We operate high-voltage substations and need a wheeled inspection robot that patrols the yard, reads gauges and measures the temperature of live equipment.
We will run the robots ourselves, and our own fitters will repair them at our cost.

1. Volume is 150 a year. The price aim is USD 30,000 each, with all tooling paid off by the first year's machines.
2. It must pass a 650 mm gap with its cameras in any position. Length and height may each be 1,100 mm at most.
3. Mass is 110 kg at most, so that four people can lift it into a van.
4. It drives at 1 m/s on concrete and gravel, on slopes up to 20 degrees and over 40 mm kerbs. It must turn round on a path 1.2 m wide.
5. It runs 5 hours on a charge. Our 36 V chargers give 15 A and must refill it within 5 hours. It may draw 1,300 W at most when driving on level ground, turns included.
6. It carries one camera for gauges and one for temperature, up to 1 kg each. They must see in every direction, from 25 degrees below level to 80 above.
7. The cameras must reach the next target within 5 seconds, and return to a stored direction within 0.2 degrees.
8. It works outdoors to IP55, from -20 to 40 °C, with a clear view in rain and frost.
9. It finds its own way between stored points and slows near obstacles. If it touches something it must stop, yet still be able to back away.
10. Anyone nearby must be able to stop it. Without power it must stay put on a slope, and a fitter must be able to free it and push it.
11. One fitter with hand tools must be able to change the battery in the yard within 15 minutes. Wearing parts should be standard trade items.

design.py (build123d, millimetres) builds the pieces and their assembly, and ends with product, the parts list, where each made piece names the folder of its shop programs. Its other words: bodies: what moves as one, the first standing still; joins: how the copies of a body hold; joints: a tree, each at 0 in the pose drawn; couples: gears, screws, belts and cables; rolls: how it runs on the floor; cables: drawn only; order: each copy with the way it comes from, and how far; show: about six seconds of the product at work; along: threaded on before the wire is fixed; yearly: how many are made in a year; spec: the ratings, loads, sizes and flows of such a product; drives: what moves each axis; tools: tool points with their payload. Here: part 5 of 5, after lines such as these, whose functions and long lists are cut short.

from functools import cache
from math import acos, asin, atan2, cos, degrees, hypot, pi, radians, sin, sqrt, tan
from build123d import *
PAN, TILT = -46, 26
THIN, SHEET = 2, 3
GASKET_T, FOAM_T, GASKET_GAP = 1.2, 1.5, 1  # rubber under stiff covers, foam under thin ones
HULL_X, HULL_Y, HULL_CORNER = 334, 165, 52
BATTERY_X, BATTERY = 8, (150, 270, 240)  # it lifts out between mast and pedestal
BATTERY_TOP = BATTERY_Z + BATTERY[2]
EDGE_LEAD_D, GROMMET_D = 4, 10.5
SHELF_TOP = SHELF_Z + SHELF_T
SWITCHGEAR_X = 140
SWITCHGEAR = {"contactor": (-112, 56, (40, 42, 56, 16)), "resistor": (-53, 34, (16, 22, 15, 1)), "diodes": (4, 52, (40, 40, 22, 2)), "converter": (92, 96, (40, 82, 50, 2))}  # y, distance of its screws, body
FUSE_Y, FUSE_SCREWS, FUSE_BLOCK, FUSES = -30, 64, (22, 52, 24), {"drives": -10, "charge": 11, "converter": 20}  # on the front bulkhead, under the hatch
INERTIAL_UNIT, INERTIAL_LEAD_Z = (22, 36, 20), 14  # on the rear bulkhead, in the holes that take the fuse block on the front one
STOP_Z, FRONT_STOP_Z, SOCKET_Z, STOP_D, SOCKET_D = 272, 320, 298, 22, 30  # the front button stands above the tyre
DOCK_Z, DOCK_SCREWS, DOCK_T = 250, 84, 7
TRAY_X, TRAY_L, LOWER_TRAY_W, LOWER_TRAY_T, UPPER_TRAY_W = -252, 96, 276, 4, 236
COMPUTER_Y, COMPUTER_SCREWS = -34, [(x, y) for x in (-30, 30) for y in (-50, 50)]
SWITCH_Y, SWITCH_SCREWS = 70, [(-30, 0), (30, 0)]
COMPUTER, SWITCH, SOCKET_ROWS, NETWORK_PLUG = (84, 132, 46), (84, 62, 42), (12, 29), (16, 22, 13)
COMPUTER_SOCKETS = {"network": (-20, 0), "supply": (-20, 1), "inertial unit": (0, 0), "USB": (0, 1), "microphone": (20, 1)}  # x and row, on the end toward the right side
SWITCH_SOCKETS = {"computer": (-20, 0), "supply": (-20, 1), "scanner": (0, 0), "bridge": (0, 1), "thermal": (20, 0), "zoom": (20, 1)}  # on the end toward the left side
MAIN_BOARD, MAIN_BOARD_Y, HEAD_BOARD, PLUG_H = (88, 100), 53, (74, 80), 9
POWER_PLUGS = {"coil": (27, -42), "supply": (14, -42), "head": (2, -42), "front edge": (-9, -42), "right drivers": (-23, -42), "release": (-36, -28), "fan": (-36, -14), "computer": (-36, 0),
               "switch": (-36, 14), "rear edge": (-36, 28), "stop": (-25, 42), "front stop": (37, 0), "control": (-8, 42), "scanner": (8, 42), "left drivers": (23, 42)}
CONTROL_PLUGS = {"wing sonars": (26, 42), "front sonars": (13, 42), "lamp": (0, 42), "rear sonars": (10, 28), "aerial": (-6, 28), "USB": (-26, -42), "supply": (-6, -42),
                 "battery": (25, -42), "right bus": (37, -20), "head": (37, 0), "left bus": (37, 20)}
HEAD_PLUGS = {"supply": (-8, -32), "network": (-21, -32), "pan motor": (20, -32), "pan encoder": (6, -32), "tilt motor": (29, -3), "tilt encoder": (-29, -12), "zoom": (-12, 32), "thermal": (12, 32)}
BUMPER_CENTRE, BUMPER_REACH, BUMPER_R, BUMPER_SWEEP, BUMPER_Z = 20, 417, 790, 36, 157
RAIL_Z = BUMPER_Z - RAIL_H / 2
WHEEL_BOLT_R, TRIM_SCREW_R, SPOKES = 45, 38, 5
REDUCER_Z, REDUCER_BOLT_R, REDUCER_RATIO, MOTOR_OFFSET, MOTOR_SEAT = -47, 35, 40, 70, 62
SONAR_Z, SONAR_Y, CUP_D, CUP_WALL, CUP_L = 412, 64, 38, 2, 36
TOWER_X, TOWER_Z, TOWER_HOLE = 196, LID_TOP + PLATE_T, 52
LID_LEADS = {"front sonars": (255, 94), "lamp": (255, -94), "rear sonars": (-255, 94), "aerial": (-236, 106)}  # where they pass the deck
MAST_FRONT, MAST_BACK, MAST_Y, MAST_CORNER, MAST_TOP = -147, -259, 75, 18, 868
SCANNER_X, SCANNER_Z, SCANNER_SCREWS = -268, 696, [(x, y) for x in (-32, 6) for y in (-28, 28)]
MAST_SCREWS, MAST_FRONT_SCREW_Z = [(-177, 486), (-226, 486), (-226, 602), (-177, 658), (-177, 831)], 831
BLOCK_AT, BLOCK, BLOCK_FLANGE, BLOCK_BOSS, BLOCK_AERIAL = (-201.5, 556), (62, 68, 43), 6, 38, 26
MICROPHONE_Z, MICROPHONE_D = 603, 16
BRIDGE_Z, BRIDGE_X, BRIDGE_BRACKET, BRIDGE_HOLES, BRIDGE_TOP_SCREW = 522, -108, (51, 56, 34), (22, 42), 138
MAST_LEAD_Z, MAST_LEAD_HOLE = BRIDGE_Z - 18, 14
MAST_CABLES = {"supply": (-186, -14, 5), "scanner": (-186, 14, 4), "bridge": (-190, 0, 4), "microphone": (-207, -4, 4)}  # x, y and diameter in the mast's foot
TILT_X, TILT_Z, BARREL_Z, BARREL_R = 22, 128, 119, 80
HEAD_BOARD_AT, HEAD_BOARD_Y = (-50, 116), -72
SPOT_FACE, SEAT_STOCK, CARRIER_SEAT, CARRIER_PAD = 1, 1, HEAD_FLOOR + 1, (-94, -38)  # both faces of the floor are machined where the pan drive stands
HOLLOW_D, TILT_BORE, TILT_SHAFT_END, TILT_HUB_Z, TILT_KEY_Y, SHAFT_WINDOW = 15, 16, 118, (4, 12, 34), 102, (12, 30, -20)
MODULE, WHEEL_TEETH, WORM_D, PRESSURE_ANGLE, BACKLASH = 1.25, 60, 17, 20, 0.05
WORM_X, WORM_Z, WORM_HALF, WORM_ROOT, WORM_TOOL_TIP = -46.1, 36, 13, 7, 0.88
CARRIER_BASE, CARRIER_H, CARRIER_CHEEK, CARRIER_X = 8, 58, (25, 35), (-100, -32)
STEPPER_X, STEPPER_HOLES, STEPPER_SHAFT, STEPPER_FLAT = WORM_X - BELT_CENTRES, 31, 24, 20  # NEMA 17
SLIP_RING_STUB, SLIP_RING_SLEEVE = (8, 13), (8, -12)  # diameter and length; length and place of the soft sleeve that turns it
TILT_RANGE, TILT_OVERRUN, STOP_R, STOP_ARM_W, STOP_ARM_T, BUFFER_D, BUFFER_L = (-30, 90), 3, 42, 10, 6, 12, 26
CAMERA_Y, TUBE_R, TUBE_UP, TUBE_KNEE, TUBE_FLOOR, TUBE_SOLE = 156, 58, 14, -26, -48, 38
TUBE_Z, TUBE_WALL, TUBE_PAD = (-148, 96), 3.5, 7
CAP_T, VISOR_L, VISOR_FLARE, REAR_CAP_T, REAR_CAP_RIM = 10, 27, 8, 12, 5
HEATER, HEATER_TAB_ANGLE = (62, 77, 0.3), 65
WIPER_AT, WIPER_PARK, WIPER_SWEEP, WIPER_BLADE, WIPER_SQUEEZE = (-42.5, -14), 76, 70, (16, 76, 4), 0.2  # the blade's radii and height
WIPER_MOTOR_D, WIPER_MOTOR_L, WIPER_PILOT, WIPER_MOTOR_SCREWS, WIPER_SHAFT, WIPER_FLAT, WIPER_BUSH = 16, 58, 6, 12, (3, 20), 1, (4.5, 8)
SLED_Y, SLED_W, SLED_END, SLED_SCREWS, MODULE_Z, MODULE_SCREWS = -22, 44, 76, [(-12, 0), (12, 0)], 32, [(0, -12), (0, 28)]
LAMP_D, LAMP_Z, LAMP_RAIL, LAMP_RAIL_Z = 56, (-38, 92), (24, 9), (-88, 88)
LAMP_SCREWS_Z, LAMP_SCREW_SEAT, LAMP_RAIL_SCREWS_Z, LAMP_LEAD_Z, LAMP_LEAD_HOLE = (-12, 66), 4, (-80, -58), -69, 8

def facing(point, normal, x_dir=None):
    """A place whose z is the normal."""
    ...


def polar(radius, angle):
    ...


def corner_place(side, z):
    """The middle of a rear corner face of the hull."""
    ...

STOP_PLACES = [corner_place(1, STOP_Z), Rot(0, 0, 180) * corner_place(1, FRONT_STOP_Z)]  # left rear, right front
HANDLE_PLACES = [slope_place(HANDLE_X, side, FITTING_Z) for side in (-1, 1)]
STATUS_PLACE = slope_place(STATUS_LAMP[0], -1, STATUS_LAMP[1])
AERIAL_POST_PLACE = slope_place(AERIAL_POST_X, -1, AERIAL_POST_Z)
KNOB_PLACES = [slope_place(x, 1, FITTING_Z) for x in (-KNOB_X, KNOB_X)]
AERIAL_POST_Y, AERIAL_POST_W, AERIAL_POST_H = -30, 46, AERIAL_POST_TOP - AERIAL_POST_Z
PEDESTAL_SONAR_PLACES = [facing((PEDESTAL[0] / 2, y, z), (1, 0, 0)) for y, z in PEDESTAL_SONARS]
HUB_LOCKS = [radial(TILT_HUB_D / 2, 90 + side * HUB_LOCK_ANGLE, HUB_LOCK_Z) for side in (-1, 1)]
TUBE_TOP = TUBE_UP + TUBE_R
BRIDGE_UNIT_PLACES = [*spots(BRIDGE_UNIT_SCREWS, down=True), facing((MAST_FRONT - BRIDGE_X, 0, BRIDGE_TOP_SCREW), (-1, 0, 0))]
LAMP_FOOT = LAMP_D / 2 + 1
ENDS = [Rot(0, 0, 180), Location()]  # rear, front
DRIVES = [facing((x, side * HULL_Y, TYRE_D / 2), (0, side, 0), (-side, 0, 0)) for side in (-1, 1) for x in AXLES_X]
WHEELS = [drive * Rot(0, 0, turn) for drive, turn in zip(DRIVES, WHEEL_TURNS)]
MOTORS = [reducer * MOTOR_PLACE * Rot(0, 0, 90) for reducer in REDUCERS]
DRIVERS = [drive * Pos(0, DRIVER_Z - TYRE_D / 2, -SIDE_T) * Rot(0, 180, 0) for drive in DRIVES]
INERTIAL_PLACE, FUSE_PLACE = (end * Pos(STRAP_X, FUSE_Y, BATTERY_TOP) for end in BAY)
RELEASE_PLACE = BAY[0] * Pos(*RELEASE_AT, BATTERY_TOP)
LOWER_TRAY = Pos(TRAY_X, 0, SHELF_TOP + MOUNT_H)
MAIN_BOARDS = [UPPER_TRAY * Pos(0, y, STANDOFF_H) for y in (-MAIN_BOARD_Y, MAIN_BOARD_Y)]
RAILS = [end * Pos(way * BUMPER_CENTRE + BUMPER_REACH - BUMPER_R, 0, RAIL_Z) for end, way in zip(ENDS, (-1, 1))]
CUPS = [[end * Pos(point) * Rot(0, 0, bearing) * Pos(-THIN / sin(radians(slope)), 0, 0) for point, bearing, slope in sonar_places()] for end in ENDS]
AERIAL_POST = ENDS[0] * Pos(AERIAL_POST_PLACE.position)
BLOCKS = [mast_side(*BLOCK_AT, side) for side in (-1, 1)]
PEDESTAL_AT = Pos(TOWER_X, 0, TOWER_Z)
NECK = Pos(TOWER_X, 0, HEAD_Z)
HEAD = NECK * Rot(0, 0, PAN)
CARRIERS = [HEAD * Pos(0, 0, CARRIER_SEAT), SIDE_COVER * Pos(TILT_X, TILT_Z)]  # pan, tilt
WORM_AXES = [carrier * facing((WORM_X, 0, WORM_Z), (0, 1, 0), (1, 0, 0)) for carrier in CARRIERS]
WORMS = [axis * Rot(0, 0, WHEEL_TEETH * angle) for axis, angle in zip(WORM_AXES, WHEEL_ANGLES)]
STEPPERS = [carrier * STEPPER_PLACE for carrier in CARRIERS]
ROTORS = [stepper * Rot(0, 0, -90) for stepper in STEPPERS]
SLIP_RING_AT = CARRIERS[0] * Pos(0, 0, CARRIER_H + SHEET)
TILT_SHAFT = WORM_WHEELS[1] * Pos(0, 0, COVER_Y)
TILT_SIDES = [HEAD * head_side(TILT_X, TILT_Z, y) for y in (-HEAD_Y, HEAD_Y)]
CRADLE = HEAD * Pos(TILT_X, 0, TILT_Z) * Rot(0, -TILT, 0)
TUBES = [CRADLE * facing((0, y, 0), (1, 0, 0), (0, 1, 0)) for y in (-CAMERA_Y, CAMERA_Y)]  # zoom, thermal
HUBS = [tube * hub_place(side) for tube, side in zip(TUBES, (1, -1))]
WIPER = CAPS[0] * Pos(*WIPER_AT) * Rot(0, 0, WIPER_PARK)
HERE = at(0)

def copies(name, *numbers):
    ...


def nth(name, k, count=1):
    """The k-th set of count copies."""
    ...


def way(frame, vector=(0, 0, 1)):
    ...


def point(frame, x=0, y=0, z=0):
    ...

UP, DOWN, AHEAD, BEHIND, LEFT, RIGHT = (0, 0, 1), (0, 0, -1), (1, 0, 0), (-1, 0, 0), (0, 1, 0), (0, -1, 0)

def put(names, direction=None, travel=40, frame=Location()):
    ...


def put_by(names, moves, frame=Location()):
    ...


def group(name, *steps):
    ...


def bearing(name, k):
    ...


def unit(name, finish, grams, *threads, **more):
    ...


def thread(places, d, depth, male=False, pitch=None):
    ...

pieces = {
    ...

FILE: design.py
    "Wireless bridge": unit("outdoor wireless bridge 802.11n, 24 V PoE 8 W", "black plastic", 450, thread(BRIDGE_UNIT_PLACES, 4, 9)),
    "Aerial": unit("coil-loaded whip aerial 210 long, M10 stud", "stainless steel", 45, thread(HERE, 10, 10, True)),
    "Zoom camera": unit("1080p block camera, 30x zoom, 24 V 6 W", "black paint", 320, thread([facing((x, SLED_Y, z), RIGHT) for x, z in MODULE_SCREWS], 4, 8)),
    "Thermal camera": unit("thermal camera core 640x480 with motor focus, 24 V 4 W", "dark grey paint", 420, thread([facing((x, SLED_Y, z), RIGHT) for x, z in MODULE_SCREWS], 4, 8)),
    "Glass window": unit("stepped toughened glass window 85x10", "#56657a glass", 110, material="glass"),
    "Germanium window": unit("coated germanium window 54x3", "#46586e glass", 31, material="glass"),
    "Window heater": unit("self-adhesive foil ring heater 24 V 6 W with 35 C thermostat and thermal fuse", "black plastic", 2),
    "Lamp": unit("LED lamp 24 V 12 W, IP66", "aluminium", 380, thread([facing((0, -LAMP_FOOT, z), RIGHT) for z in LAMP_SCREWS_Z], 4, 9)),
}

WHEEL_NAMES = ("right rear", "right front", "left rear", "left front")
HEAD_AXES = ("pan", "tilt")


def carrier_copies(k):
    """What stands still on one worm carrier."""
    return [c for name, count in (("Carrier", 1), ("Carrier dowel", 2), ("Carrier screw", 4), ("Worm bearing outer ring", 2), ("Head motor", 1), ("Head motor screw", 4), ("Belt", 1), ("Encoder bridge", 1),
                                  ("Read head", 1), ("Encoder screw", 4)) for c in nth(name, k, count)]


def first(**counts):
    return [c for name, count in counts.items() for c in nth(name.replace("_", " "), 1, count)]


bodies = {"base": ["Floor-1"]}
for k, name in enumerate(WHEEL_NAMES, 1):
    bodies[name + " wheel"] = [c for piece, count in (("Axle", 1), ("Wheel bearing inner ring", 2), ("Coupling key", 1), ("Hub key", 1), ("Coupling", 1), ("Coupling screw", 4), ("Reducer output", 1), ("Hub", 1),
                                                      ("Axle washer", 1), ("Axle nut", 1), ("Inner rim", 1), ("Outer rim", 1), ("Tyre", 1), ("Rim bolt", SPOKES), ("Rim nut", SPOKES), ("Wheel bolt", SPOKES), ("Trim", 1),
                                                      ("Trim screw", SPOKES))
                               for c in nth(piece, k, count)]
    bodies[name + " rotor"] = nth("Wheel rotor", k) + nth("Reducer input", k)
bodies["head"] = [*first(Head_housing=1, Side_gasket=1, Side_cover=1, Side_cover_screw=6, Top_gasket=1, Top_cover=1, Top_cover_screw=4, Head_board=1, Head_board_screw=4, Pan_cartridge=1,
                         Pan_cartridge_screw=4, Pan_bearing_outer_ring=2, Pan_spacer=1, Slip_ring=1, Slip_ring_screw=2, Tilt_cartridge=2, Tilt_cartridge_screw=8, Tilt_bearing_outer_ring=2,
                         Tilt_seal=2, Cartridge_seal=3, Buffer=2, Breather=1, Cover_dowel=2), "Circlip-5", "Lip seal-5", *carrier_copies(1), *carrier_copies(2)]
bodies["cameras"] = [*first(Tilt_shaft=1, Tilt_spacer=1, Stop_arm=1, Tilt_bearing_inner_ring=2, Tilt_hub=2, Hub_seal=2, Saddle=2, Tilt_hub_screw=8, Hub_set_screw=4, Zoom_tube=1, Thermal_tube=1, Tube_gasket=4, Zoom_cap=1,
                            Thermal_cap=1, Front_cap_screw=8, Rear_cap=2, Rear_cap_screw=8, Window_seal=2, Glass_window=1, Bezel=1, Germanium_window=1, Retainer=2, Retainer_screw=8, Sled=2,
                            Sled_screw=4, Zoom_camera=1, Thermal_camera=1, Camera_screw=4, Lamp_rail=1, Lamp=1, Lamp_bush=1, Shaft_grommet=1, Lamp_screw=2, Lamp_rail_screw=2,
                            Lamp_dowel=1, Tilt_key=3, Shaft_circlip=1, Window_heater=2, Sled_nut=4, Plunger=4, Desiccant=2, Wiper_motor=1, Wiper_motor_screw=2, Wiper_seal=1, Wiper_bush=1),
                     "Worm wheel-2", "Encoder ring-2"]
bodies["wiper"] = first(Wiper_shaft=1, Wiper_boss=1, Wiper_set_screw=1, Wiper_arm=1, Wiper_blade=1, Wiper_arm_screw=2)
for k, name in enumerate(HEAD_AXES, 1):
    bodies[name + " worm"] = nth("Worm", k) + nth("Worm bearing inner ring", k, 2) + nth("Worm nut", k) + nth("Worm pulley", k) + nth("Worm pulley screw", k) + nth("Pulley nut", k)
    bodies[name + " rotor"] = nth("Head rotor", k) + nth("Motor pulley", k) + nth("Motor pulley screw", k)


def hinge(name, on, moves, frame, axis=UP, **more):
    return {"name": name, "type": "hinge", "on": on, "moves": moves, "at": point(frame), "axis": way(frame, axis), **more}


joints = [
    *[hinge(name + " wheel", "base", name + " wheel", Pos(drive.position), LEFT) for name, drive in zip(WHEEL_NAMES, DRIVES)],
    *[hinge(name + " rotor", "base", name + " rotor", motor) for name, motor in zip(WHEEL_NAMES, MOTORS)],
    hinge("pan", "base", "head", NECK),
    hinge("tilt", "head", "cameras", CRADLE, RIGHT, range=[limit - TILT for limit in TILT_RANGE]),
    *[hinge(name + " worm", "head", name + " worm", axis) for name, axis in zip(HEAD_AXES, WORM_AXES)],
    *[hinge(name + " rotor", "head", name + " rotor", stepper) for name, stepper in zip(HEAD_AXES, STEPPERS)],
    hinge("wiper", "cameras", "wiper", WIPER * Pos(0, 0, CAP_T), DOWN, range=[0, WIPER_SWEEP]),
]

couples = [
    *[{"follows": name + " rotor", "drive": name + " wheel", "ratio": REDUCER_RATIO, "between": [f"Reducer input-{k}", f"Reducer output-{k}"], "unit": True} for k, name in enumerate(WHEEL_NAMES, 1)],
    *[{"follows": name + " worm", "drive": name, "ratio": sign * WHEEL_TEETH, "between": [f"Worm-{k}", f"Worm wheel-{k}"]} for k, (name, sign) in enumerate(zip(HEAD_AXES, (-1, 1)), 1)],
    *[{"follows": name + " rotor", "drive": name + " worm", "between": [f"Motor pulley-{k}", f"Worm pulley-{k}"], "belt": f"Belt-{k}"} for k, name in enumerate(HEAD_AXES, 1)],
]

# Wheels: 1.27 N m x 40 x 0.9, held to the reducer's 32 N m (45 peak); the brakes hold 0.75 x 40 = 30 N m, and close after a ramp.
# Head: 0.1 N m at 1200 rpm (pan), 0.24 at 600 (tilt), 0.36 from rest, x 120 x 0.42; the worms lock themselves. Wiper: the head board reverses it by its encoder; the blade asks 0.08 N m at the most.
drives = [
    *[{"joint": name + " wheel", "by": [f"Wheel motor-{k}", f"Wheel rotor-{k}"], "rated": 32, "peak": 45, "speed": 450, "brake": True} for k, name in enumerate(WHEEL_NAMES, 1)],
    {"joint": "pan", "by": ["Head motor-1", "Head rotor-1"], "rated": 5, "peak": 18, "speed": 60},
    {"joint": "tilt", "by": ["Head motor-2", "Head rotor-2"], "rated": 12, "peak": 18, "speed": 30},
    {"joint": "wiper", "by": ["Wiper motor-1", "Wiper shaft-1"], "rated": 0.15, "peak": 0.3, "speed": 120},
]


def joined(kind, host, *names):
    return [[name, host, kind] for name in names]


# All welds are TIG seams in aluminium, ground flush where they show. Glue is polyurethane sealant, retaining compound on encoder rings and dowel, and the backing of the foam.
# Screws without a locking nut are set with threadlocker, which also seals tapped holes through a wall, and bolted faces in the weather get flange sealant; neither is listed
# The pressed keys are drawn size on size; they are tight in P9 keyseats
# Pressed bearings are held by shoulders, circlip or nut as well; those with both rings tight are bought as C3
# The safety edges are clipped into their rails and glued only at the ends
joins = [
    *joined("weld", "Floor-1", *first(Side_plate=2, Rear_wall=1, Front_wall=1, Bulkhead=2, Battery_tray=1)),
    *[j for side in copies("Side plate", 1, 2) for j in joined("weld", side, *first(Rear_wall=1, Front_wall=1, Bulkhead=2, Rear_shelf=1, Front_shelf=1, Rim_frame=1))],
    *joined("weld", "Rear wall-1", "Rim frame-1", *nth("Bumper bracket", 1, 2)),
    *joined("weld", "Front wall-1", "Rim frame-1", *nth("Bumper bracket", 2, 2)),
    *joined("weld", "Deck-1", *first(Hatch_rail=2, Coaming=2)),
    *joined("weld", "Coaming-1", "Coaming-2"),
    *joined("glue", "Hatch-1", "Hatch gasket-1"),
    *joined("weld", "Mast spine-1", *first(Mast_foot=1, Scanner_shelf=1, Spine_cap=1, Bridge_bracket=1)),
    *joined("weld", "Mast hood-1", *first(Mast_column=1, Hood_floor=1, Hood_top=1, Shade=1)),
    *joined("weld", "Hood top-1", "Mast cap-1", "Shade-2"),
    *joined("press", "Deck-1", *first(Deck_nut=8), *copies("Lead bush", 4, 5, 6, 7)),
    *joined("press", "Upper tray-1", *first(Board_standoff=8)),
    *joined("glue", "Deck-1", *first(Trunk=2)),
    *joined("glue", "Rim frame-1", *first(Deck_spacer=8, Deck_gasket=1)),
    *joined("glue", "Battery tray-1", *first(Battery_pad=2)),
    *joined("glue", "Pedestal-1", *first(Wing_sonar=4)),
    *joined("glue", "Slip ring sleeve-1", "Spindle-1", "Slip ring rotor-1"),
    *joined("snap", "Deck-1", *first(Deck_collar=2)),
    *joined("press", "Bulkhead-1", *first(Inertial_unit_nut=2)),
    *joined("press", "Bulkhead-2", *first(Fuse_nut=2)),
    *joined("press", "Pedestal-1", *first(Base_dowel=2)),
    *joined("press", "Head base-1", "Spindle dowel-1"),
    *joined("press", "Head housing-1", *first(Cover_dowel=2, Carrier_dowel=2)),
    *joined("press", "Side cover-1", *nth("Carrier dowel", 2, 2)),
    *joined("snap", "Tilt shaft-1", "Shaft circlip-1"),
    *joined("press", "Zoom cap-1", "Wiper bush-1"),
    *joined("glue", "Glass window-1", "Window heater-1"),
    *joined("press", "Spindle-1", *first(Pan_bearing_inner_ring=2, Pan_key=1)),
    *joined("press", "Pan cartridge-1", *first(Pan_bearing_outer_ring=2), "Lip seal-5"),
    *joined("snap", "Pan cartridge-1", "Circlip-5"),
    *joined("press", "Tilt shaft-1", *first(Tilt_key=3)),
    *joined("glue", "Bezel-1", "Germanium window-1", "Window heater-2"),
    *joined("snap", "Mast spine-1", "Mast grommet-1"),
    *joined("press", "Aerial post-1", "Lead bush-1"),
    *joined("press", "Mast spine-1", *copies("Lead bush", 2, 3)),
    *joined("press", "Mast foot-1", "Cable entry-1"),
    *joined("press", "Lamp rail-1", "Lamp bush-1"),
    *joined("glue", "Lamp rail-1", "Lamp dowel-1"),
    *joined("glue", "Tilt shaft-1", "Shaft grommet-1"),
    *joined("glue", "Wiper arm-1", "Wiper blade-1"),
]
for k, end in enumerate(("Rear", "Front"), 1):
    cups = nth("End cup", k, 3) + nth("Corner cup", k, 2)
    joins += [
        *joined("weld", f"{end} bumper plate-1", f"Bumper rail-{k}"),
        *joined("glue", f"Bumper rail-{k}", f"Safety edge-{k}"),
        *joined("snap", f"{end} wall-1", f"Grommet-{k}"),
        *joined("press", f"{end} bumper plate-1", *nth("Bumper stud", k, 4)),
        *joined("press", f"Side plate-{k}", *nth("Housing nut", k, 8)),
        *joined("press", f"Bulkhead-{k}", *nth("Strap nut", k, 2)),
        *joined("press", f"Hatch rail-{k}", *nth("Knob nut", k, 2)),
        *joined("glue", f"Hatch rail-{k}", f"Hatch seal-{k}"),
        *joined("weld", f"{end} skirt-1", f"Crown-{k}", *cups),
        *joined("press", f"{end} wall-1", *nth("Wall nut", k, 2)),
        *[[sonar, cup, "glue"] for sonar, cup in zip(nth("Lid sonar", k, 5), cups)],
        *joined("press", f"Carrier-{k}", *nth("Worm bearing outer ring", k, 2)),
        *joined("glue", f"Worm wheel-{k}", f"Encoder ring-{k}"),
        *joined("press", f"Tilt cartridge-{k}", f"Tilt bearing outer ring-{k}", f"Tilt seal-{k}"),
        *joined("glue", f"Crown-{k}", f"Trunk gasket-{k}"),
        *joined("press", f"Tower plate-{k}", *nth("Tower dowel", k, 2)),
        *joined("press", f"Sled-{k}", *nth("Sled nut", k, 2)),
        *joined("glue", f"Sled-{k}", f"Desiccant-{k}"),
    ]
for k in range(1, 5):
    joins += [
        *joined("press", f"Axle-{k}", *nth("Wheel bearing inner ring", k, 2), f"Coupling key-{k}", f"Hub key-{k}"),
        *joined("press", f"Axle housing-{k}", *nth("Wheel bearing outer ring", k, 2), f"Lip seal-{k}"),
        *joined("snap", f"Axle housing-{k}", f"Circlip-{k}"),
        *joined("clamp", f"Coupling-{k}", f"Axle-{k}", f"Reducer output-{k}"),
        *joined("press", f"Tyre-{k}", f"Inner rim-{k}", f"Outer rim-{k}"),
    ]


def hull_steps():
    steps = [group(f"side {k}", put(nth("Side plate", k)), put(nth("Housing nut", k, 8), side, 10)) for k, side in ((1, LEFT), (2, RIGHT))]
    steps += [group(f"bulkhead {k}", put(nth("Bulkhead", k)), put_by(nth("Strap nut", k, 2) + nth(nut, 1, 2), [(0, 0, -5), (30, 0, 0)], ENDS[k - 1])) for k, nut in ((1, "Inertial unit nut"), (2, "Fuse nut"))]
    steps += [group(f"wall {k}", put(name), put(nth("Wall nut", k, 2), inside, 10)) for k, name, inside in ((1, "Rear wall", AHEAD), (2, "Front wall", BEHIND))]
    steps += [put("Floor"), put("@side 1", RIGHT), put("Battery tray", UP, 330), put("@bulkhead 1", UP, 330), put("@bulkhead 2", UP, 330), put(first(Rear_shelf=1, Front_shelf=1), LEFT, 330),
              put("@side 2", LEFT), put("@wall 1", BEHIND), put("@wall 2", AHEAD), put("Rim frame", UP), put(nth("Bumper bracket", 1, 2), BEHIND), put(nth("Bumper bracket", 2, 2), AHEAD)]
    steps += [put_by("Fan", [(40, 0, 0), (0, 0, 150)]), put("Fan filter", BEHIND), put(first(Fan_screw=4), BEHIND), put("Fan hood", BEHIND), put(first(Fan_hood_screw=2), BEHIND, 50), put("Dock contacts", AHEAD), put(first(Dock_screw=2), AHEAD)]
    steps += [put(first(Battery_pad=2), UP, 330), put(first(Contactor=1, Precharge_resistor=1, Charge_diodes=1, Converter=1), UP, 250), put(first(Switchgear_screw=8), UP, 250),
              put(first(Main_fuse=1, Inertial_unit=1), UP, 80), put(first(Fuse_screw=2, Inertial_unit_screw=2), UP, 80),
              put("Release switch", UP, 100), put_by("Release switch nut", [(0, 0, -40), (-40, 0, 0), (0, 0, 150)]), put(first(Tray_mount=4), UP, 250),
              group("trays", put("Lower tray"), put(first(Computer=1, Network_switch=1), UP), put(first(Unit_screw=6), DOWN), put(first(Pillar=4), UP),
                    group("board tray", put("Upper tray"), put(first(Board_standoff=8), DOWN), put(first(Power_board=1, Control_board=1), UP), put(first(Board_screw=8), UP)),
                    put("@board tray", UP), put(first(Pillar_screw=4), UP)),
              put("@trays", UP, 250), put(first(Tray_screw=4), UP, 250)]
    for name, nut, place in (*[(nth("Stop button", k), nth("Stop button nut", k), stop) for k, stop in enumerate(STOP_PLACES, 1)], (first(Charging_socket=1, Socket_cap=1), "Socket nut", corner_place(-1, SOCKET_Z))):
        steps += [put(name, UP, 50, place), put(nut, DOWN, 45, place)]
    return steps


def drive_steps(k):
    drive, wheel, outer, clamp_screws = DRIVES[k - 1], WHEELS[k - 1], 2 * k, nth("Coupling screw", k, 4)
    return [
        group(f"axle {k}", put(nth("Axle", k)), put(bearing("Wheel bearing", outer - 1), DOWN, 40, drive), put(bearing("Wheel bearing", outer), UP, 70, drive),
              put(nth("Coupling key", k) + nth("Hub key", k), AHEAD, 10, wheel), put(nth("Coupling", k), DOWN, 25, drive), put(clamp_screws[2:], AHEAD, 20, wheel)),
        group(f"axle housing {k}", put(nth("Axle housing", k)), put(f"@axle {k}", UP, 90, drive), put(nth("Circlip", k), UP, 60, drive), put(nth("Lip seal", k), UP, 60, drive),
              put(nth("Housing seal", k), DOWN, 60, drive)),
        put(f"@axle housing {k}", UP, 60, drive), put(nth("Housing screw", k, 4), UP, 30, drive),
        put_by(nth("Reducer", k) + nth("Reducer output", k) + nth("Reducer input", k), [(0, 0, -30), (0, 260, 0)], drive), put(clamp_screws[:2], AHEAD, 55, wheel), put(nth("Reducer screw", k, 4), UP, 70, drive),
    ]


def motor_steps(k):
    return [put([f"{name}-{k}" for name in ("Wheel motor", "Wheel rotor", "Motor brake", "Motor encoder")], UP, 200), put(nth("Motor screw", k, 4), UP, 200)]


def wheel_steps(k):
    drive = DRIVES[k - 1]
    return [put(nth("Hub", k), UP, 60, drive), put(nth("Axle washer", k), UP, 30, drive), put(nth("Axle nut", k), UP, 30, drive),
            group(f"wheel {k}", put(nth("Inner rim", k)), put(nth("Tyre", k), UP, 70, drive), put(nth("Outer rim", k), UP, 30, drive),
                  put(nth("Rim bolt", k, SPOKES), UP, 30, drive), put(nth("Rim nut", k, SPOKES), DOWN, 50, drive)),
            put(f"@wheel {k}", UP, 90, drive), put(nth("Wheel bolt", k, SPOKES), UP, 30, drive), put(nth("Trim", k), UP, 40, drive), put(nth("Trim screw", k, SPOKES), UP, 50, drive)]

def carrier_group(k):
    axis, worm, rotor = WORM_AXES[k - 1], WORMS[k - 1], ROTORS[k - 1]
    return group(f"carrier {k}", put(nth("Carrier", k)), put(nth("Worm", k), UP, 80, axis), put(bearing("Worm bearing", 2 * k - 1), UP, 40, axis), put(bearing("Worm bearing", 2 * k), DOWN, 20, axis),
                 put(nth("Worm nut", k), DOWN, 10, axis), put_by(nth("Head motor", k) + nth("Head rotor", k), [(0, 0, -3), (-4, 0, 0), (0, 0, -92)], axis), put(nth("Head motor screw", k, 4), UP, 20, axis),
                 put(nth("Worm pulley", k), UP, 35, axis), put(nth("Pulley nut", k), UP, 15, axis), put(nth("Worm pulley screw", k), AHEAD, 10, worm),
                 group(f"belt {k}", put(nth("Motor pulley", k)), {"put": nth("Belt", k), "in_place": "wound"}),  # the endless belt is laid round the small pulley
                 put(f"@belt {k}", UP, 35, axis), put(nth("Motor pulley screw", k), AHEAD, 10, rotor))


def bridge_group(k, *more):
    screws = nth("Encoder screw", k, 4)
    return group(f"encoder {k}", put(nth("Encoder bridge", k)), put(nth("Read head", k), DOWN, 10, CARRIERS[k - 1]), put(screws[2:], UP, 15, CARRIERS[k - 1]), *more)


def wheel_group(k):
    return group(f"worm wheel {k}", put(nth("Worm wheel", k)), put(nth("Encoder ring", k), UP, 10, CARRIERS[k - 1]))


def head_steps():
    tilt, near, far = CARRIERS[1], *TILT_SIDES
    cartridge = lambda k: group(f"tilt cartridge {k}", put(nth("Tilt cartridge", k)), put(nth("Tilt seal", k), UP, 10, TILT_SIDES[k - 1]), put(bearing("Tilt bearing", k), DOWN, 15, TILT_SIDES[k - 1]),
                                put(nth("Cartridge seal", k + 1), DOWN, 20, TILT_SIDES[k - 1]))
    return [
        put("Head housing"), put(first(Carrier_dowel=2, Breather=1), DOWN, 20), put(first(Cover_dowel=2), UP, 10, far),
        group("pan cartridge", put("Pan cartridge"), put(bearing("Pan bearing", 1), UP, 50), put(["Lip seal-5"], DOWN, 15), put("Spindle", DOWN, 80), put("Pan spacer", UP, 60),
              put(bearing("Pan bearing", 2), UP, 50),  # pressed on both rings at once, with the spindle's foot and the cartridge's flange on a stepped nest
              put(["Circlip-5"], UP), put_by("Pan key", [(4, 0, 0), (0, 0, 35)]), put("Cartridge seal", UP, 70)),
        put("@pan cartridge", DOWN, 70), put(first(Pan_cartridge_screw=4), DOWN, 25),
        wheel_group(1), put_by("@worm wheel 1", [(0, 0, 40), (0, 130, 0)], HEAD), put_by("Lock nut", [(0, 0, 15), (0, 110, 0)], HEAD),
        carrier_group(1), put_by("@carrier 1", [(-3.6, 0, 0), (0, 0, 49), (0, 130, 0)], HEAD), put(nth("Carrier screw", 1, 4), DOWN, 25),
        bridge_group(1, put(first(Slip_ring=1, Slip_ring_rotor=1), UP, 20), put(first(Slip_ring_screw=2), UP, 10), put("Slip ring sleeve", DOWN, 15)),
        put_by("@encoder 1", [(0, 0, 20), (0, 120, 0)], HEAD),
        put(nth("Encoder screw", 1, 4)[:2], UP, 150), put("Head board", LEFT, 150, HEAD), put(first(Head_board_screw=4), LEFT, 150, HEAD),
        cartridge(2), wheel_group(2), carrier_group(2), bridge_group(2),
        group("tilt shaft", put("Tilt shaft"), put(first(Tilt_key=1, Shaft_grommet=1), AHEAD, 15, TILT_SHAFT), put("@worm wheel 2", DOWN, 95, tilt), put("Stop arm", DOWN, 70, tilt), put("Tilt spacer", DOWN, 70, tilt)),
        group("tilt unit", put("Side cover"), put(nth("Carrier dowel", 2, 2), UP, 10, tilt), put("@tilt cartridge 2", UP, 25, far), put(nth("Tilt cartridge screw", 2, 4), UP, 20, far), put(first(Buffer=2), UP, 15, tilt),
              put("@tilt shaft", UP, 65, tilt), put("Shaft circlip", UP, 45, far), put_by("@carrier 2", [(-3.6, 0, 0), (0, 0, 6), (-40, 0, 0)], tilt), put(nth("Carrier screw", 2, 4), DOWN, 25, tilt),
              put("@encoder 2", UP, 150, tilt), put(nth("Encoder screw", 2, 4)[:2], UP, 20, tilt)),
        put("Side gasket", UP, 10, far), put("@tilt unit", UP, 200, far), put(first(Side_cover_screw=6), UP, 30, far),
        cartridge(1), put("@tilt cartridge 1", UP, 60, near), put(nth("Tilt cartridge screw", 1, 4), UP, 20, near), put(copies("Tilt key", 2, 3), AHEAD, 10, TILT_SHAFT),
        put("Top gasket", UP, 10), put("Top cover", UP, 10), put(first(Top_cover_screw=4), UP, 15),
    ]


def camera_steps(k, name):
    tube, hub = TUBES[k - 1], HUBS[k - 1]
    lamp = [group("lamp", put("Lamp rail"), put("Lamp dowel", RIGHT, 15, tube), put("Lamp", LEFT, 10, tube), put(first(Lamp_screw=2), RIGHT, 20, tube)), put("@lamp", LEFT, 10, tube), put(first(Lamp_rail_screw=2, Lamp_bush=1), LEFT, 20, tube)]
    heater = put(nth("Window heater", k), DOWN, 10, tube)
    window = ([put("Wiper bush", UP, 15, tube), put("Wiper seal", DOWN, 10, tube), put("Glass window", DOWN, 20, tube), heater,
               group("wiper drive", put("Retainer"), put(first(Wiper_motor=1, Wiper_shaft=1), DOWN, 25, tube), put(first(Wiper_motor_screw=2), UP, 10, tube)), put("@wiper drive", DOWN, 25, tube)] if k == 1 else
              [group("bezel", put("Bezel"), put("Germanium window", DOWN, 15, tube)), put("@bezel", DOWN, 20, tube), heater, put(["Retainer-2"], DOWN, 10, tube)])
    wiper = [group("wiper", put("Wiper arm"), put("Wiper blade", DOWN, 10, tube)), put("Wiper boss", UP, 35, tube), put("Wiper set screw", RIGHT, 12, WIPER), put("@wiper", UP, 35, tube),
             put(first(Wiper_arm_screw=2), UP, 35, tube)]
    return [
        group(f"hub {k}", put(nth("Tilt hub", k)), put(nth("Hub seal", k), UP, 25, hub)),
        group(f"tube {k}", put(f"{name} tube"), put(nth("Saddle", k), DOWN, 10, hub), put(f"@hub {k}", DOWN, 30, hub), put(nth("Tilt hub screw", k, 4), DOWN, 25, hub), *lamp * (k == 1)),
        put(f"@tube {k}", UP, 45, hub), *[put([screw], UP, 30, hub * place) for screw, place in zip(nth("Hub set screw", k, 2), HUB_LOCKS)],
        group(f"cap {k}", put(f"{name} cap"), put(nth("Window seal", k), DOWN, 15, tube), *window, put(nth("Retainer screw", k, 4), DOWN, 12, tube), *wiper * (k == 1)),
        put([f"Tube gasket-{2 * k - 1}"], UP, 10, tube), put(f"@cap {k}", UP, 65, tube), put(nth("Front cap screw", k, 4), UP, 50, tube),
        group(f"sled {k}", put(nth("Sled", k)), put(nth("Sled nut", k, 2), RIGHT, 25, tube), put(nth("Rear cap", k), DOWN, 10, tube), put(nth("Sled screw", k, 2), UP, 12, tube),
              put(nth("Plunger", k, 2) + nth("Desiccant", k), LEFT, 25, tube), put(f"{name} camera", LEFT, 10, tube), put(nth("Camera screw", k, 2), RIGHT, 30, tube)),
        put([f"Tube gasket-{2 * k}"], DOWN, 10, tube), put(f"@sled {k}", DOWN, 260, tube), put(nth("Rear cap screw", k, 4), DOWN, 25, tube),
    ]


def mast_steps():
    sides = lambda name, count: [put(nth(name, 1, count), RIGHT, 20), put(nth(name, 2, count), LEFT, 20)]
    return [
        put("Mast spine"), put("Mast foot", DOWN, 15), put("Scanner shelf", BEHIND, 100), put("Spine cap", UP, 10), put("Bridge bracket", AHEAD, 10), put("Mast grommet", AHEAD, 60),
        put_by("Cable entry", [(0, 0, 12), (-120, 0, 0)]),
        put("Laser scanner", BEHIND, 60), put(first(Scanner_screw=4), DOWN, 15), put("Wireless bridge", AHEAD, 20), put(first(Wireless_bridge_screw=2), DOWN, 40),
        put(["Wireless bridge screw-3"], BEHIND, 100),
        group("mast shell", put("Mast hood"), put("Hood floor", UP, 230), put("Hood top", UP, 10), put(first(Shade=2), BEHIND, 100), put("Mast column", DOWN, 15), put("Mast cap", UP, 10), put("Microphone", BEHIND, 20), put("Microphone nut", AHEAD, 20)),
        put("@mast shell", BEHIND, 160), *sides("Mast screw", len(MAST_SCREWS)), put(copies("Mast screw", 2 * len(MAST_SCREWS) + 1), AHEAD, 15), put(["Lead bush-2"], RIGHT, 10), put(["Lead bush-3"], LEFT, 10),
        *sides("Aerial block", 1), *sides("Block screw", 4), put(copies("Aerial", 1, 2), UP, 15),
    ]


def lid_steps(k, name):
    end, cups = ENDS[k - 1], nth("End cup", k, 3) + nth("Corner cup", k, 2)
    steps = [put(f"{name} skirt"), *[put([cup], BEHIND, 8, frame) for cup, frame in zip(cups, CUPS[k - 1])], put(nth("Crown", k), BEHIND, 160, end),
             *[put([sonar], BEHIND, 20, frame) for sonar, frame in zip(nth("Lid sonar", k, 5), CUPS[k - 1])]]
    steps += ([put("Aerial post", UP, 20), put(first(Aerial_post_screw=2, Lead_bush=1), DOWN, 15, end * AERIAL_POST_PLACE)] if k == 1 else
              [put("Status lamp", UP, 20, STATUS_PLACE), put("Status lamp nut", DOWN, 15, STATUS_PLACE)])
    return steps + [put(nth("Trunk gasket", k), DOWN, 90), put(nth("Tower plate", k), UP, 10), put(nth("Tower dowel", k, 2), UP, 10), put(nth("Post", k, 4), DOWN, 90), put(nth("Post head screw", k, 4), UP, 30),
                    put("@mast" if k == 1 else "@pedestal", UP, 20), put(nth("Tower screw", k, 4), DOWN, 30)]


def handle_steps():
    places = [end * place for end in ENDS for place in HANDLE_PLACES]
    return [step for k, place in enumerate(places, 1) for step in (put(nth("Handle", k), UP, 10, place), put(nth("Handle screw", k, 2), UP, 20, place))]


def bumper_steps(k, name):
    return [put(nth("Grommet", k), AHEAD, 60, ENDS[k - 1]), group(f"bumper {k}", put(f"{name} bumper plate"), put(nth("Bumper rail", k), DOWN, 10), put(nth("Bumper stud", k, 4), UP, 20), put(nth("Safety edge", k), AHEAD, 20, ENDS[k - 1])),
            put_by(f"@bumper {k}", [(0, 0, 15), (60, 0, 0)], ENDS[k - 1]), put(nth("Bumper nut", k, 4), DOWN, 45)]


# Each weldment (hull, deck, lid ends, mast spine and shell, bumpers) is welded and coated before anything is screwed or glued to it; the steps run on without that break
order = [
    *hull_steps(), *[step for k in range(1, 5) for step in drive_steps(k)],
    *[step for k in range(1, 5) for step in (put_by(nth("Servo driver", k), [(0, 0, -20), (0, 170, 0)], DRIVES[k - 1]), put(nth("Driver screw", k, 2), UP, 20, DRIVES[k - 1]))],
    *[step for k in range(1, 5) for step in motor_steps(k)],
    group("head", *head_steps(), *camera_steps(1, "Zoom"), *camera_steps(2, "Thermal")),
    group("pedestal", put("Pedestal"), put(first(Wing_sonar=4), AHEAD, 25), put(first(Base_dowel=2), UP, 10), put("Head base", UP, 10), put(first(Base_bolt=4), UP, 30), put("Spindle dowel", UP, 20),
          put("@head", UP, 15), put(first(Spindle_screw=4), DOWN, 30), put("Pedestal gasket", BEHIND, 10), put("Pedestal cover", BEHIND, 10), put(first(Pedestal_screw=6), BEHIND, 15)),
    group("mast", *mast_steps()), group("rear lid", *lid_steps(1, "Rear"), put(["Aerial-3"], UP, 15)), group("front lid", *lid_steps(2, "Front")),
    *[group(f"hatch rail {k}", put(nth("Hatch rail", k)), put(nth("Knob nut", k, 2), DOWN, 20, end * KNOB_PLACES[0])) for k, end in enumerate(ENDS, 1)],
    group("deck", put("Deck"), put(first(Deck_nut=8), UP, 10), put("@hatch rail 1", UP, 30), put("@hatch rail 2", UP, 30), put(["Coaming-1"], UP, 35), put(["Coaming-2"], UP, 35),
          put(first(Hatch_seal=2), UP, 20), put(first(Trunk=2, Deck_collar=2), UP, 10), put(copies("Lead bush", 4, 5, 6, 7), UP, 10), put(first(Vent=2), UP, 15), put(first(Vent_nut=2), DOWN, 15),
          put(first(Handle_lug=8), UP, 20), put(first(Lug_screw=8), DOWN, 20), put("@rear lid", UP, 90), put("@front lid", UP, 90), put(first(Post_foot_screw=8), DOWN, 25), *handle_steps()),
    put(first(Deck_gasket=1, Deck_spacer=8), UP, 10), put("@deck", UP, 20), put(first(Deck_screw=8), DOWN, 15),
    *bumper_steps(1, "Rear"), *bumper_steps(2, "Front"), *[step for k in range(1, 5) for step in wheel_steps(k)],
    put_by("Battery", [(0, 0, 353), (0, -400, 0)]), put_by(["Battery strap-1"], [(0, 0, 115), (0, -300, 0)]), put_by(["Battery strap-2"], [(0, 0, 115), (0, 300, 0)]),
    *[put_by(copies("Strap screw", *pair), [(0, 0, 120), (0, y, 0)]) for pair, y in (((2, 3), -300), ((1, 4), 300))],
    group("hatch", put("Hatch"), put("Hatch gasket", DOWN, 45)), put("@hatch", UP, 45), *[put(nth("Knob", k, 2), UP, 20, end * KNOB_PLACES[0]) for k, end in enumerate(ENDS, 1)],
]

# Supply rails
#   36 V, 100 A peak: battery with its main switch, 60 A fuse, contactor, four servo drivers (10 A each, limited to 14 A), and the black leads back to the battery; all 6 mm2 or more.
#     The resistor across the contactor charges the drivers' capacitors; the control board closes the contactor only once they are charged, and checks by the mirror contact that it had opened.
#   24 V, 10 A: converter behind the 15 A fuse, power board. Each outlet has a fuse that resets itself: computer 2.5 A, switch 1.1 A, scanner 1.1 A, control board with sonars 1.1 A, fan 0.3 A, head 3 A,
#     stop loop 0.5 A, and 2 A on each side for the drivers' logic and the brakes. The switch feeds the bridge through its network lead, the computer the microphone and the inertial unit through their USB leads.
#   5 V and 3.3 V, 0.5 A: on the control board and on the head board, for their logic and the read heads.
#   43.8 V, 15 A: charging socket or dock contacts, an ideal diode each (so both are dead to the touch), 20 A fuse, battery; 4 hours with everything on. The three blade fuses stand under the hatch.
# Stop loop, 24 V: power board, both stop buttons, release switch, contactor coil and the drivers' safe torque off. Open, it stops the wheels by both ways and the brakes close; the computer stays on.
#   The coil drops unless the control board holds it, and after a stop it waits for a reset from the hand set or the station. Each button's second contact stops pan, tilt and wiper.
# Safety edges: the front one lies in all drivers' forward limit input, the rear one in the reverse one, so a pressed edge stops the robot and leaves it free to back off.
#   The sonars slow it to 0.15 m/s before anything is within a metre; from that speed it stops in 10 mm of the edge's travel.
# Release switch, under the hatch: opens the stop loop and has the drivers lift the brakes from the 24 V rail, which the charging socket feeds too, so that the robot can be pushed.
# Wheel motors and their brakes: the servo driver beside each, by its motor cable; encoders: the same driver, by the encoder cable; drivers: CAN from the control board.
# Pan and tilt motors: the two stepper drivers of the head board (1.2 A); read heads: its SSI inputs. Lamp: its switched output; wiper: its H-bridge; both through the zoom camera's cable.
# Window heaters: the cameras' supply, each by its own thermostat. Head board: RS-485 from the control board, through the slip ring.
# Both cameras, scanner, wireless bridge and computer: a port of the network switch each. Sonars: three RS-485 chains to the control board. Status lamp and third aerial: the control board.
# Inertial unit: a USB port of the computer, which takes the heading from it, and refuses slopes over 25 degrees.
# All other cables carry both poles. Those that go up to the deck have slack to lift it off and reach their plugs, and all are tied every 100 mm; they are drawn taut and without ties
# Leads that pass a bush, a grommet or a shaft are threaded with their crimped contacts, and get their plug housings afterwards. Those in a camera tube reach its rear end, where the sled is plugged in.
def run(d, frame, *corners, body="base"):
    """Points of a cable that goes straight from corner to corner, and round each at a little over three diameters."""
    corners = [Vector(*point(frame, *c)) for c in corners]
    ways = [(b - a).normalized() for a, b in zip(corners, corners[1:])]
    points = [(corners[0], ways[0])]
    for corner, before, after in zip(corners[1:], ways, ways[1:]):
        lead = 3.15 * d * tan(radians(before.get_angle(after)) / 2)
        points += [(corner - before * lead, before), (corner + after * lead, after)]
    points.append((corners[-1], ways[-1]))
    return [[body, [round(v, 2) for v in p], [round(v, 4) for v in w]] for (p, w), (last, _) in zip(points, [(Vector(0, 0, -1), None), *points]) if (p - last).length > 1]


def cable(d, *corners, frame=Location(), body="base", finish="black rubber"):
    return {"d": d, "finish": finish, "through": run(d, frame, *corners, body=body)}


def rising(x, y, low, high):
    return (x, y, low), (x, y, high)


def from_power(plug, z):
    return rising(*point(MAIN_BOARDS[0], *POWER_PLUGS[plug], PLUG_H), z)


def from_control(plug, z):
    return rising(*point(MAIN_BOARDS[1], *CONTROL_PLUGS[plug], PLUG_H), z)


def to_socket(place, end, top):
    """Down beside the trays, and into the plug on that end of a unit."""
    x, row = place
    riser = end + (22 - 8 * row) * (1 if end > 0 else -1)
    return *rising(TRAY_X + x, riser, top, SOCKET_ROWS[row] + UNITS_Z), (TRAY_X + x, end, SOCKET_ROWS[row] + UNITS_Z)


def to_computer(name, top):
    return to_socket(COMPUTER_SOCKETS[name], COMPUTER_Y - COMPUTER[1] / 2 - NETWORK_PLUG[1], top)


def to_switch(name, top):
    return to_socket(SWITCH_SOCKETS[name], SWITCH_Y + SWITCH[1] / 2 + NETWORK_PLUG[1], top)


def terminal(name, side, top, x=0):
    """Down onto a terminal of the switchgear."""
    y, _, (_, length, height, _) = SWITCHGEAR[name]
    return rising(SWITCHGEAR_X + x, y + side * length / 4, top, SHELF_TOP + height + 8)


def from_fuse(name, x):
    return [point(FUSE_PLACE, u, FUSES[name], 12) for u in (FUSE_BLOCK[0] / 2, x)]


UNITS_Z, LANES, CORRIDOR_Y, SIDE_LANE_Y = LOWER_TRAY.position.Z + LOWER_TRAY_T, (247, 254, 261, 268, 275, 240, 325), 95, 148


def loom(side, z):
    """Between motor and driver, out to the side wall, and forward past the battery."""
    return (-122, side * CORRIDOR_Y, z), (-78, side * SIDE_LANE_Y, z), (98, side * SIDE_LANE_Y, z)


def corridor(side, z):
    return (150, side * CORRIDOR_Y, z),


def up_tower(x, y, z, top):
    """Between the front motors, and up through trunk and pedestal."""
    return (160, y, z), *rising(TOWER_X + x, y, z, top)


def up_mast(name, low, high):
    return rising(*MAST_CABLES[name][:2], low, high)


def to_scanner(name):
    return *up_mast(name, 358, SCANNER_Z + 23), (SCANNER_X + 65, MAST_CABLES[name][1], SCANNER_Z + 23)


def chain(frames, back):
    """The links from each sonar to the next."""
    stubs = [[point(frame, 0, y, z) for z in (back, back - 11)] for frame, y in zip([f for f in frames for _ in (0, 1)], (-2, 2) * len(frames))]
    return [cable(3, *a, *b[::-1]) for a, b in zip(stubs[1::2], stubs[2::2])]


def lid_sonars(k):
    return [CUPS[k][n] * facing((-CUP_L, 0, 0), AHEAD, DOWN) for n in (3, 0, 1, 2, 4)]


def from_head_board(plug, y):
    x, z = HEAD_PLUGS[plug]
    return [(HEAD_BOARD_AT[0] - x, v, HEAD_BOARD_AT[1] + z) for v in (HEAD_BOARD_Y + PLUG_H, y)]


def camera_cable(plug, side, *slack):
    """From the head board in a slack loop to the tilt shaft's window, along its bore, and in a long loop round to the camera's plug."""
    inward, window = CAMERA_Y - 22, -SHAFT_WINDOW[2]
    in_shaft = [(24, 2.5 * side, window), (0, 2.5 * side, window), (0, 0, side * inward)]
    in_tube = [(22 * side, 0, LOOP_Z), (-6 * side, 6, LOOP_Z), (-6 * side, 6, MODULE_Z - 30)]
    tube = TUBES[side < 0]
    return {"d": 4, "finish": "black rubber", "through": run(4, HEAD, *from_head_board(plug, slack[0]), *slack[1:], body="head")
            + run(4, Location(), *[point(TILT_SHAFT, *p) for p in in_shaft], *[point(tube, *p) for p in in_tube], body="cameras")}


RED, BLUE_LEAD = "red rubber", "blue rubber"
SPINDLE_TOP, SLIP_RING_TOP, MONITOR_Z, LOOP_Z = SLIP_RING_AT.position.Z - SLIP_RING_STUB[1], CARRIER_SEAT + CARRIER_H + SHEET + 26, BATTERY_TOP + 8, TUBE_Z[0] + 20
HEATER_TAB = Vector(0, TUBE_UP) + Vector(*polar(sum(HEATER[:2]) / 4, HEATER_TAB_ANGLE))
WING_SONARS = [PEDESTAL_AT * facing(place.position, AHEAD, DOWN) for place in PEDESTAL_SONAR_PLACES]
cables = [
    # 36 V and charging
    cable(9, (BATTERY_X + 60, -20, BATTERY_TOP + 11), point(FUSE_PLACE, -FUSE_BLOCK[0] / 2, 10, 11), finish=RED),
    cable(8, *from_fuse("drives", 40), (SWITCHGEAR_X, -80, 290), *terminal("contactor", 1, 235), finish=RED),
    cable(4, *from_fuse("converter", 48), (148, -14, 215), *terminal("converter", -1, 215), finish=RED),
    cable(5, *from_fuse("charge", 32), (132, -30, 200), *terminal("diodes", 1, 200), finish=RED),
    cable(7, *terminal("contactor", -1, 215, 2)[::-1], (146, -143, 236), (166, -143, 236), finish=RED),
    cable(7, terminal("contactor", -1, 0, -3)[1], (120, -122, 230), (120, 143, 230), (166, 143, 230), finish=RED),
    *[cable(2, *terminal("resistor", side, 180)[::-1], (SWITCHGEAR_X + 8 * side + 16, -84, 208), *terminal("contactor", side, 208, 4), finish=RED) for side in (-1, 1)],
    *[cable(6, (166, y, 294), (-112, y, 294), finish=RED) for y in (-143, 143)],
    cable(7, (BATTERY_X + 60, 14, BATTERY_TOP + 9), (124, 14, BATTERY_TOP + 9), (124, 138, 302), (166, 138, 302)),
    cable(7, (BATTERY_X + 45, -28, BATTERY_TOP + 10), (BATTERY_X + 45, -110, BATTERY_TOP + 10), (124, -138, 305), (166, -138, 302)),
    *[cable(6, (166, y, 284), (-112, y, 284)) for y in (-143, 143)],
    cable(4, (166, 137, 238), (136, 137, 238), (132, 80, 215), *terminal("converter", -1, 208, -4)),
    cable(5, (BATTERY_X + 60, 24, BATTERY_TOP + 9), (121, 24, BATTERY_TOP + 9), (121, 24, 200), (124, 18, 180), (124, 18, SHELF_TOP + 22)),
    cable(6, (HULL_X, 0, DOCK_Z), (280, 0, DOCK_Z), (255, 0, 200), *terminal("diodes", -1, 200, 3), finish=RED),
    cable(6, *[point(corner_place(-1, SOCKET_Z), z=z) for z in (-28, -48)], (-200, -110, LANES[3]), *loom(-1, LANES[3]), (112, -30, LANES[3]), (114, -10, 200), *terminal("diodes", -1, 186, -3), finish=RED),
    # motors, brakes, encoders and their bus
    *[cable(5, (0, 40, 69), (0, 40, 47), (0, 86, 47), (0, 86, 14), (0, 62, 14), frame=driver) for driver in DRIVERS],
    *[cable(4, (11, 68, 79), (11, 68, 62), (24, 90, 44), (24, 90, 14), (24, 62, 14), frame=driver, finish=BLUE_LEAD) for driver in DRIVERS],
    *[cable(4, (166, y, 310), (-112, y, 310), finish=BLUE_LEAD) for y in (-143, 143)],
    cable(4, *from_control("left bus", 310), (-222, 143, 310), (-204, 143, 310), finish=BLUE_LEAD),
    cable(4, *from_control("right bus", 296), (-204, -60, 296), (-224, -143, 310), (-204, -143, 310), finish=BLUE_LEAD),
    *[cable(5, (166, y, 316), (-112, y, 316)) for y in (-143, 143)],
    *[cable(5, *from_power(f"{name} drivers", 320), (-226, y, 316), (-204, y, 316)) for name, y in (("right", -143), ("left", 143))],
    # 24 V and stop loop
    cable(4, *from_power("coil", LANES[0]), *loom(-1, LANES[0]), *rising(127, SWITCHGEAR["contactor"][0], LANES[0], 191)),
    cable(5, *from_power("supply", LANES[1]), *loom(-1, LANES[1]), (160, -60, LANES[1] - 6), (162, 60, LANES[0] - 12), *terminal("converter", 1, 224), finish=RED),
    cable(5, *from_power("head", LANES[2]), *loom(-1, LANES[2]), *up_tower(0, -3, LANES[2], SPINDLE_TOP), finish=RED),
    cable(EDGE_LEAD_D, *from_power("front edge", LANES[4]), *loom(-1, LANES[4]), *corridor(-1, LANES[4]), (310, -CORRIDOR_Y, LANES[4]), (310, 0, RAIL_Z), point(RAILS[1], BUMPER_R + 8)),
    cable(EDGE_LEAD_D, *from_power("rear edge", 250), *rising(-315, 0, 250, RAIL_Z), point(RAILS[0], BUMPER_R + 8)),
    cable(4, *from_power("stop", 284), point(corner_place(1, STOP_Z), 5, 0, -60), point(corner_place(1, STOP_Z), 5, 0, -42)),
    cable(4, *from_power("front stop", LANES[6]), (-190, -CORRIDOR_Y, LANES[6]), *loom(-1, LANES[6]), *corridor(-1, LANES[6]), *[point(STOP_PLACES[1], 5, 0, z) for z in (-50, -42)]),
    cable(3, *from_power("release", 288), (-196, 0, 288), (-120, 0, 258), *rising(*point(RELEASE_PLACE)[:2], 258, BATTERY_TOP - 24)),
    cable(4, *from_control("battery", MONITOR_Z), (-195, 8, MONITOR_Z), (BATTERY_X - 60, 8, MONITOR_Z), finish=BLUE_LEAD),
    cable(3, *from_power("fan", 296), (-316, -76, 296)),
    cable(4, *from_power("computer", 250), *to_computer("supply", 250)),
    cable(4, *from_power("switch", 260), *to_switch("supply", 260)),
    cable(4, *from_power("control", 250), *from_control("supply", 250)[::-1]),
    # network and signals
    cable(4, *to_computer("network", 0)[:0:-1], *[(x, y, UNITS_Z + SOCKET_ROWS[0]) for x, y in ((-292, -140), (-308, -110), (-308, 110), (-292, 141))], *to_switch("computer", 0)[1:], finish=BLUE_LEAD),
    cable(4, *from_control("USB", 268), *to_computer("USB", 268), finish=BLUE_LEAD),
    cable(4, *[point(INERTIAL_PLACE, x, y, INERTIAL_LEAD_Z) for x, y in ((INERTIAL_UNIT[0] / 2, 0), (28, 0), (28, 38), (131, 38))], *to_computer("inertial unit", 300), finish=BLUE_LEAD),

    *[cable(4, *to_switch(name, z)[::-1], (-212, 105, z), *loom(1, z), *up_tower(x, 1.5, z, SPINDLE_TOP), finish=BLUE_LEAD) for name, z, x in (("zoom", LANES[3], 3), ("thermal", LANES[4], -3))],
    cable(3, *from_control("head", LANES[5]), (-200, CORRIDOR_Y, LANES[5]), *loom(1, LANES[5]), *up_tower(0, 4, LANES[5], SPINDLE_TOP), finish=BLUE_LEAD),
    cable(3, *from_control("lamp", LANES[2]), *loom(1, LANES[2]), *corridor(1, LANES[2]), (244, CORRIDOR_Y, LANES[2]), (264, 60, 300), *rising(*LID_LEADS["lamp"], 300, 395),
          point(STATUS_PLACE, z=-28), point(STATUS_PLACE, z=-12)),
    # sonars
    *chain(lid_sonars(0), -5), *chain(lid_sonars(1), -5), *chain(WING_SONARS, -20),
    cable(3, *from_control("front sonars", LANES[1]), *loom(1, LANES[1]), *corridor(1, LANES[1]), *rising(*LID_LEADS["front sonars"], LANES[1], 385), *[point(lid_sonars(1)[-1], 2, 2, z) for z in (-16, -5)]),
    cable(3, *from_control("rear sonars", 335), *rising(*LID_LEADS["rear sonars"], 355, 385), *[point(lid_sonars(0)[0], 2, -2, z) for z in (-16, -5)]),
    cable(3, *from_control("wing sonars", LANES[0]), *loom(1, LANES[0]), *up_tower(10, 12, LANES[0], 541), *[point(WING_SONARS[-1], 0, 3, z) for z in (-45, -20)]),
    # mast and aerials
    cable(5, *from_power("scanner", 358), *to_scanner("supply")),
    cable(4, *to_switch("scanner", 358)[::-1], *to_scanner("scanner"), finish=BLUE_LEAD),
    cable(4, *to_switch("bridge", 350)[::-1], *up_mast("bridge", 350, MAST_LEAD_Z + 3), *rising(MAST_FRONT + BRIDGE_HOLES[0] - 3, 0, MAST_LEAD_Z + 3, BRIDGE_Z), finish=BLUE_LEAD),
    cable(4, *to_computer("microphone", 342)[::-1], *up_mast("microphone", 342, MICROPHONE_Z), (MAST_BACK + 12, 0, MICROPHONE_Z)),
    *[cable(3, *rising(MAST_FRONT + BRIDGE_HOLES[0] + 2, side * 2.5, BRIDGE_Z, MAST_LEAD_Z - 2), (-165, side * 2.5, MAST_LEAD_Z - 2), (-172, side * 45, MAST_LEAD_Z + 10),
            point(b, z=-30), point(b, z=BLOCK_AERIAL), point(b, 0, BLOCK[1] / 2 - 10, BLOCK_AERIAL)) for b, side in zip(BLOCKS, (-1, 1))],
    cable(3, *from_control("aerial", 325), *rising(*LID_LEADS["aerial"], 355, 388), point(ENDS[0] * AERIAL_POST_PLACE, z=-22), *[point(AERIAL_POST, 0, AERIAL_POST_Y, z) for z in (-AERIAL_POST_Y, AERIAL_POST_H - 10)]),
    # head
    *[cable(4, *corners, frame=HEAD, body="head", finish=finish) for finish, corners in (
        (RED, [*from_head_board("supply", -35), (-30, -20, 111), *rising(-6, 0, 112, SLIP_RING_TOP)]),
        (BLUE_LEAD, [*from_head_board("network", -45), (-12, -32, 111), *rising(-1, -6, 112, SLIP_RING_TOP)]),
        (RED, [*from_head_board("pan motor", -45), *rising(STEPPER_X, -12, 88, CARRIER_SEAT + WORM_Z + 27)]),
        (RED, [*from_head_board("tilt motor", -35), *[(TILT_X + STEPPER_X, y, 115) for y in (-10, 13)]]))],
    cable(3, *from_head_board("pan encoder", -40), (-25, -48, 76), (29, -42, 61), (29, -12, 61), frame=HEAD, body="head", finish=BLUE_LEAD),
    cable(3, *from_head_board("tilt encoder", -52), (45, -40, 98), *rising(51, 24, 98, 116), frame=HEAD, body="head", finish=BLUE_LEAD),
    camera_cable("zoom", 1, -48, (-24, -52, 182), (-10, -46, 184)),
    camera_cable("thermal", -1, -45, (-48, 8, 172), (-10, 12, 182), (-2, 2, 182)),
    cable(5, *[(0, TUBE_TOP + LAMP_RAIL[1] + LAMP_FOOT, z) for z in (LAMP_Z[0] - 14, LAMP_LEAD_Z)], (0, 45, LAMP_LEAD_Z), (8, 45, LOOP_Z), (8, 12, LOOP_Z), (8, 12, MODULE_Z - 30), frame=TUBES[0], body="cameras"),
    *[cable(1.6, *rising(HEATER_TAB.X + dx, HEATER_TAB.Y, TUBE_Z[1] - 2, LOOP_Z), *rising(18 + dx, 12, LOOP_Z, MODULE_Z - 30), frame=tube, body="cameras", finish=finish)
      for tube in TUBES for dx, finish in ((-1, RED), (1, "black rubber"))],
    cable(3, *rising(*WIPER_AT, TUBE_Z[1] + GASKET_GAP - THIN - WIPER_MOTOR_L, LOOP_Z), *rising(-17, -3, LOOP_Z, MODULE_Z - 30), frame=TUBES[0], body="cameras"),
]

product = {
    "name": "Substation inspection robot",
    "yearly": 150,
    "pieces": pieces,
    "bodies": bodies,
    "joins": joins,
    "joints": joints,
    "couples": couples,
    "drives": drives,
    "tools": [{"on": "Zoom tube-1", "at": point(TUBES[0], 0, TUBE_UP, MODULE_Z), "payload_kg": 1}, {"on": "Thermal tube-1", "at": point(TUBES[1], 0, TUBE_UP, MODULE_Z), "payload_kg": 1}],
    "rolls": {"along": AHEAD, "wheels": [[name + " wheel", f"Tyre-{k}"] for k, name in enumerate(WHEEL_NAMES, 1)]},
    "cables": cables,
    "order": order,
    "show": [
        {"move": {"roll": 450, "pan": -PAN, "tilt": -TILT}, "seconds": 1.5},
        {"move": {"pan": 130, "tilt": 35}, "seconds": 2.1},
        {"move": {"wiper": WIPER_SWEEP}, "seconds": 0.6},
        {"move": {"wiper": 0}, "seconds": 0.6},
        {"move": {"roll": 0, "pan": 0, "tilt": 0}, "seconds": 2.2},
    ],
    "spec": {"grams": 90000, "volts": 36, "watts": 1300, "ip": 55, "run_hours": 5, "hot": dict.fromkeys(first(Window_heater=2), 35)},
}
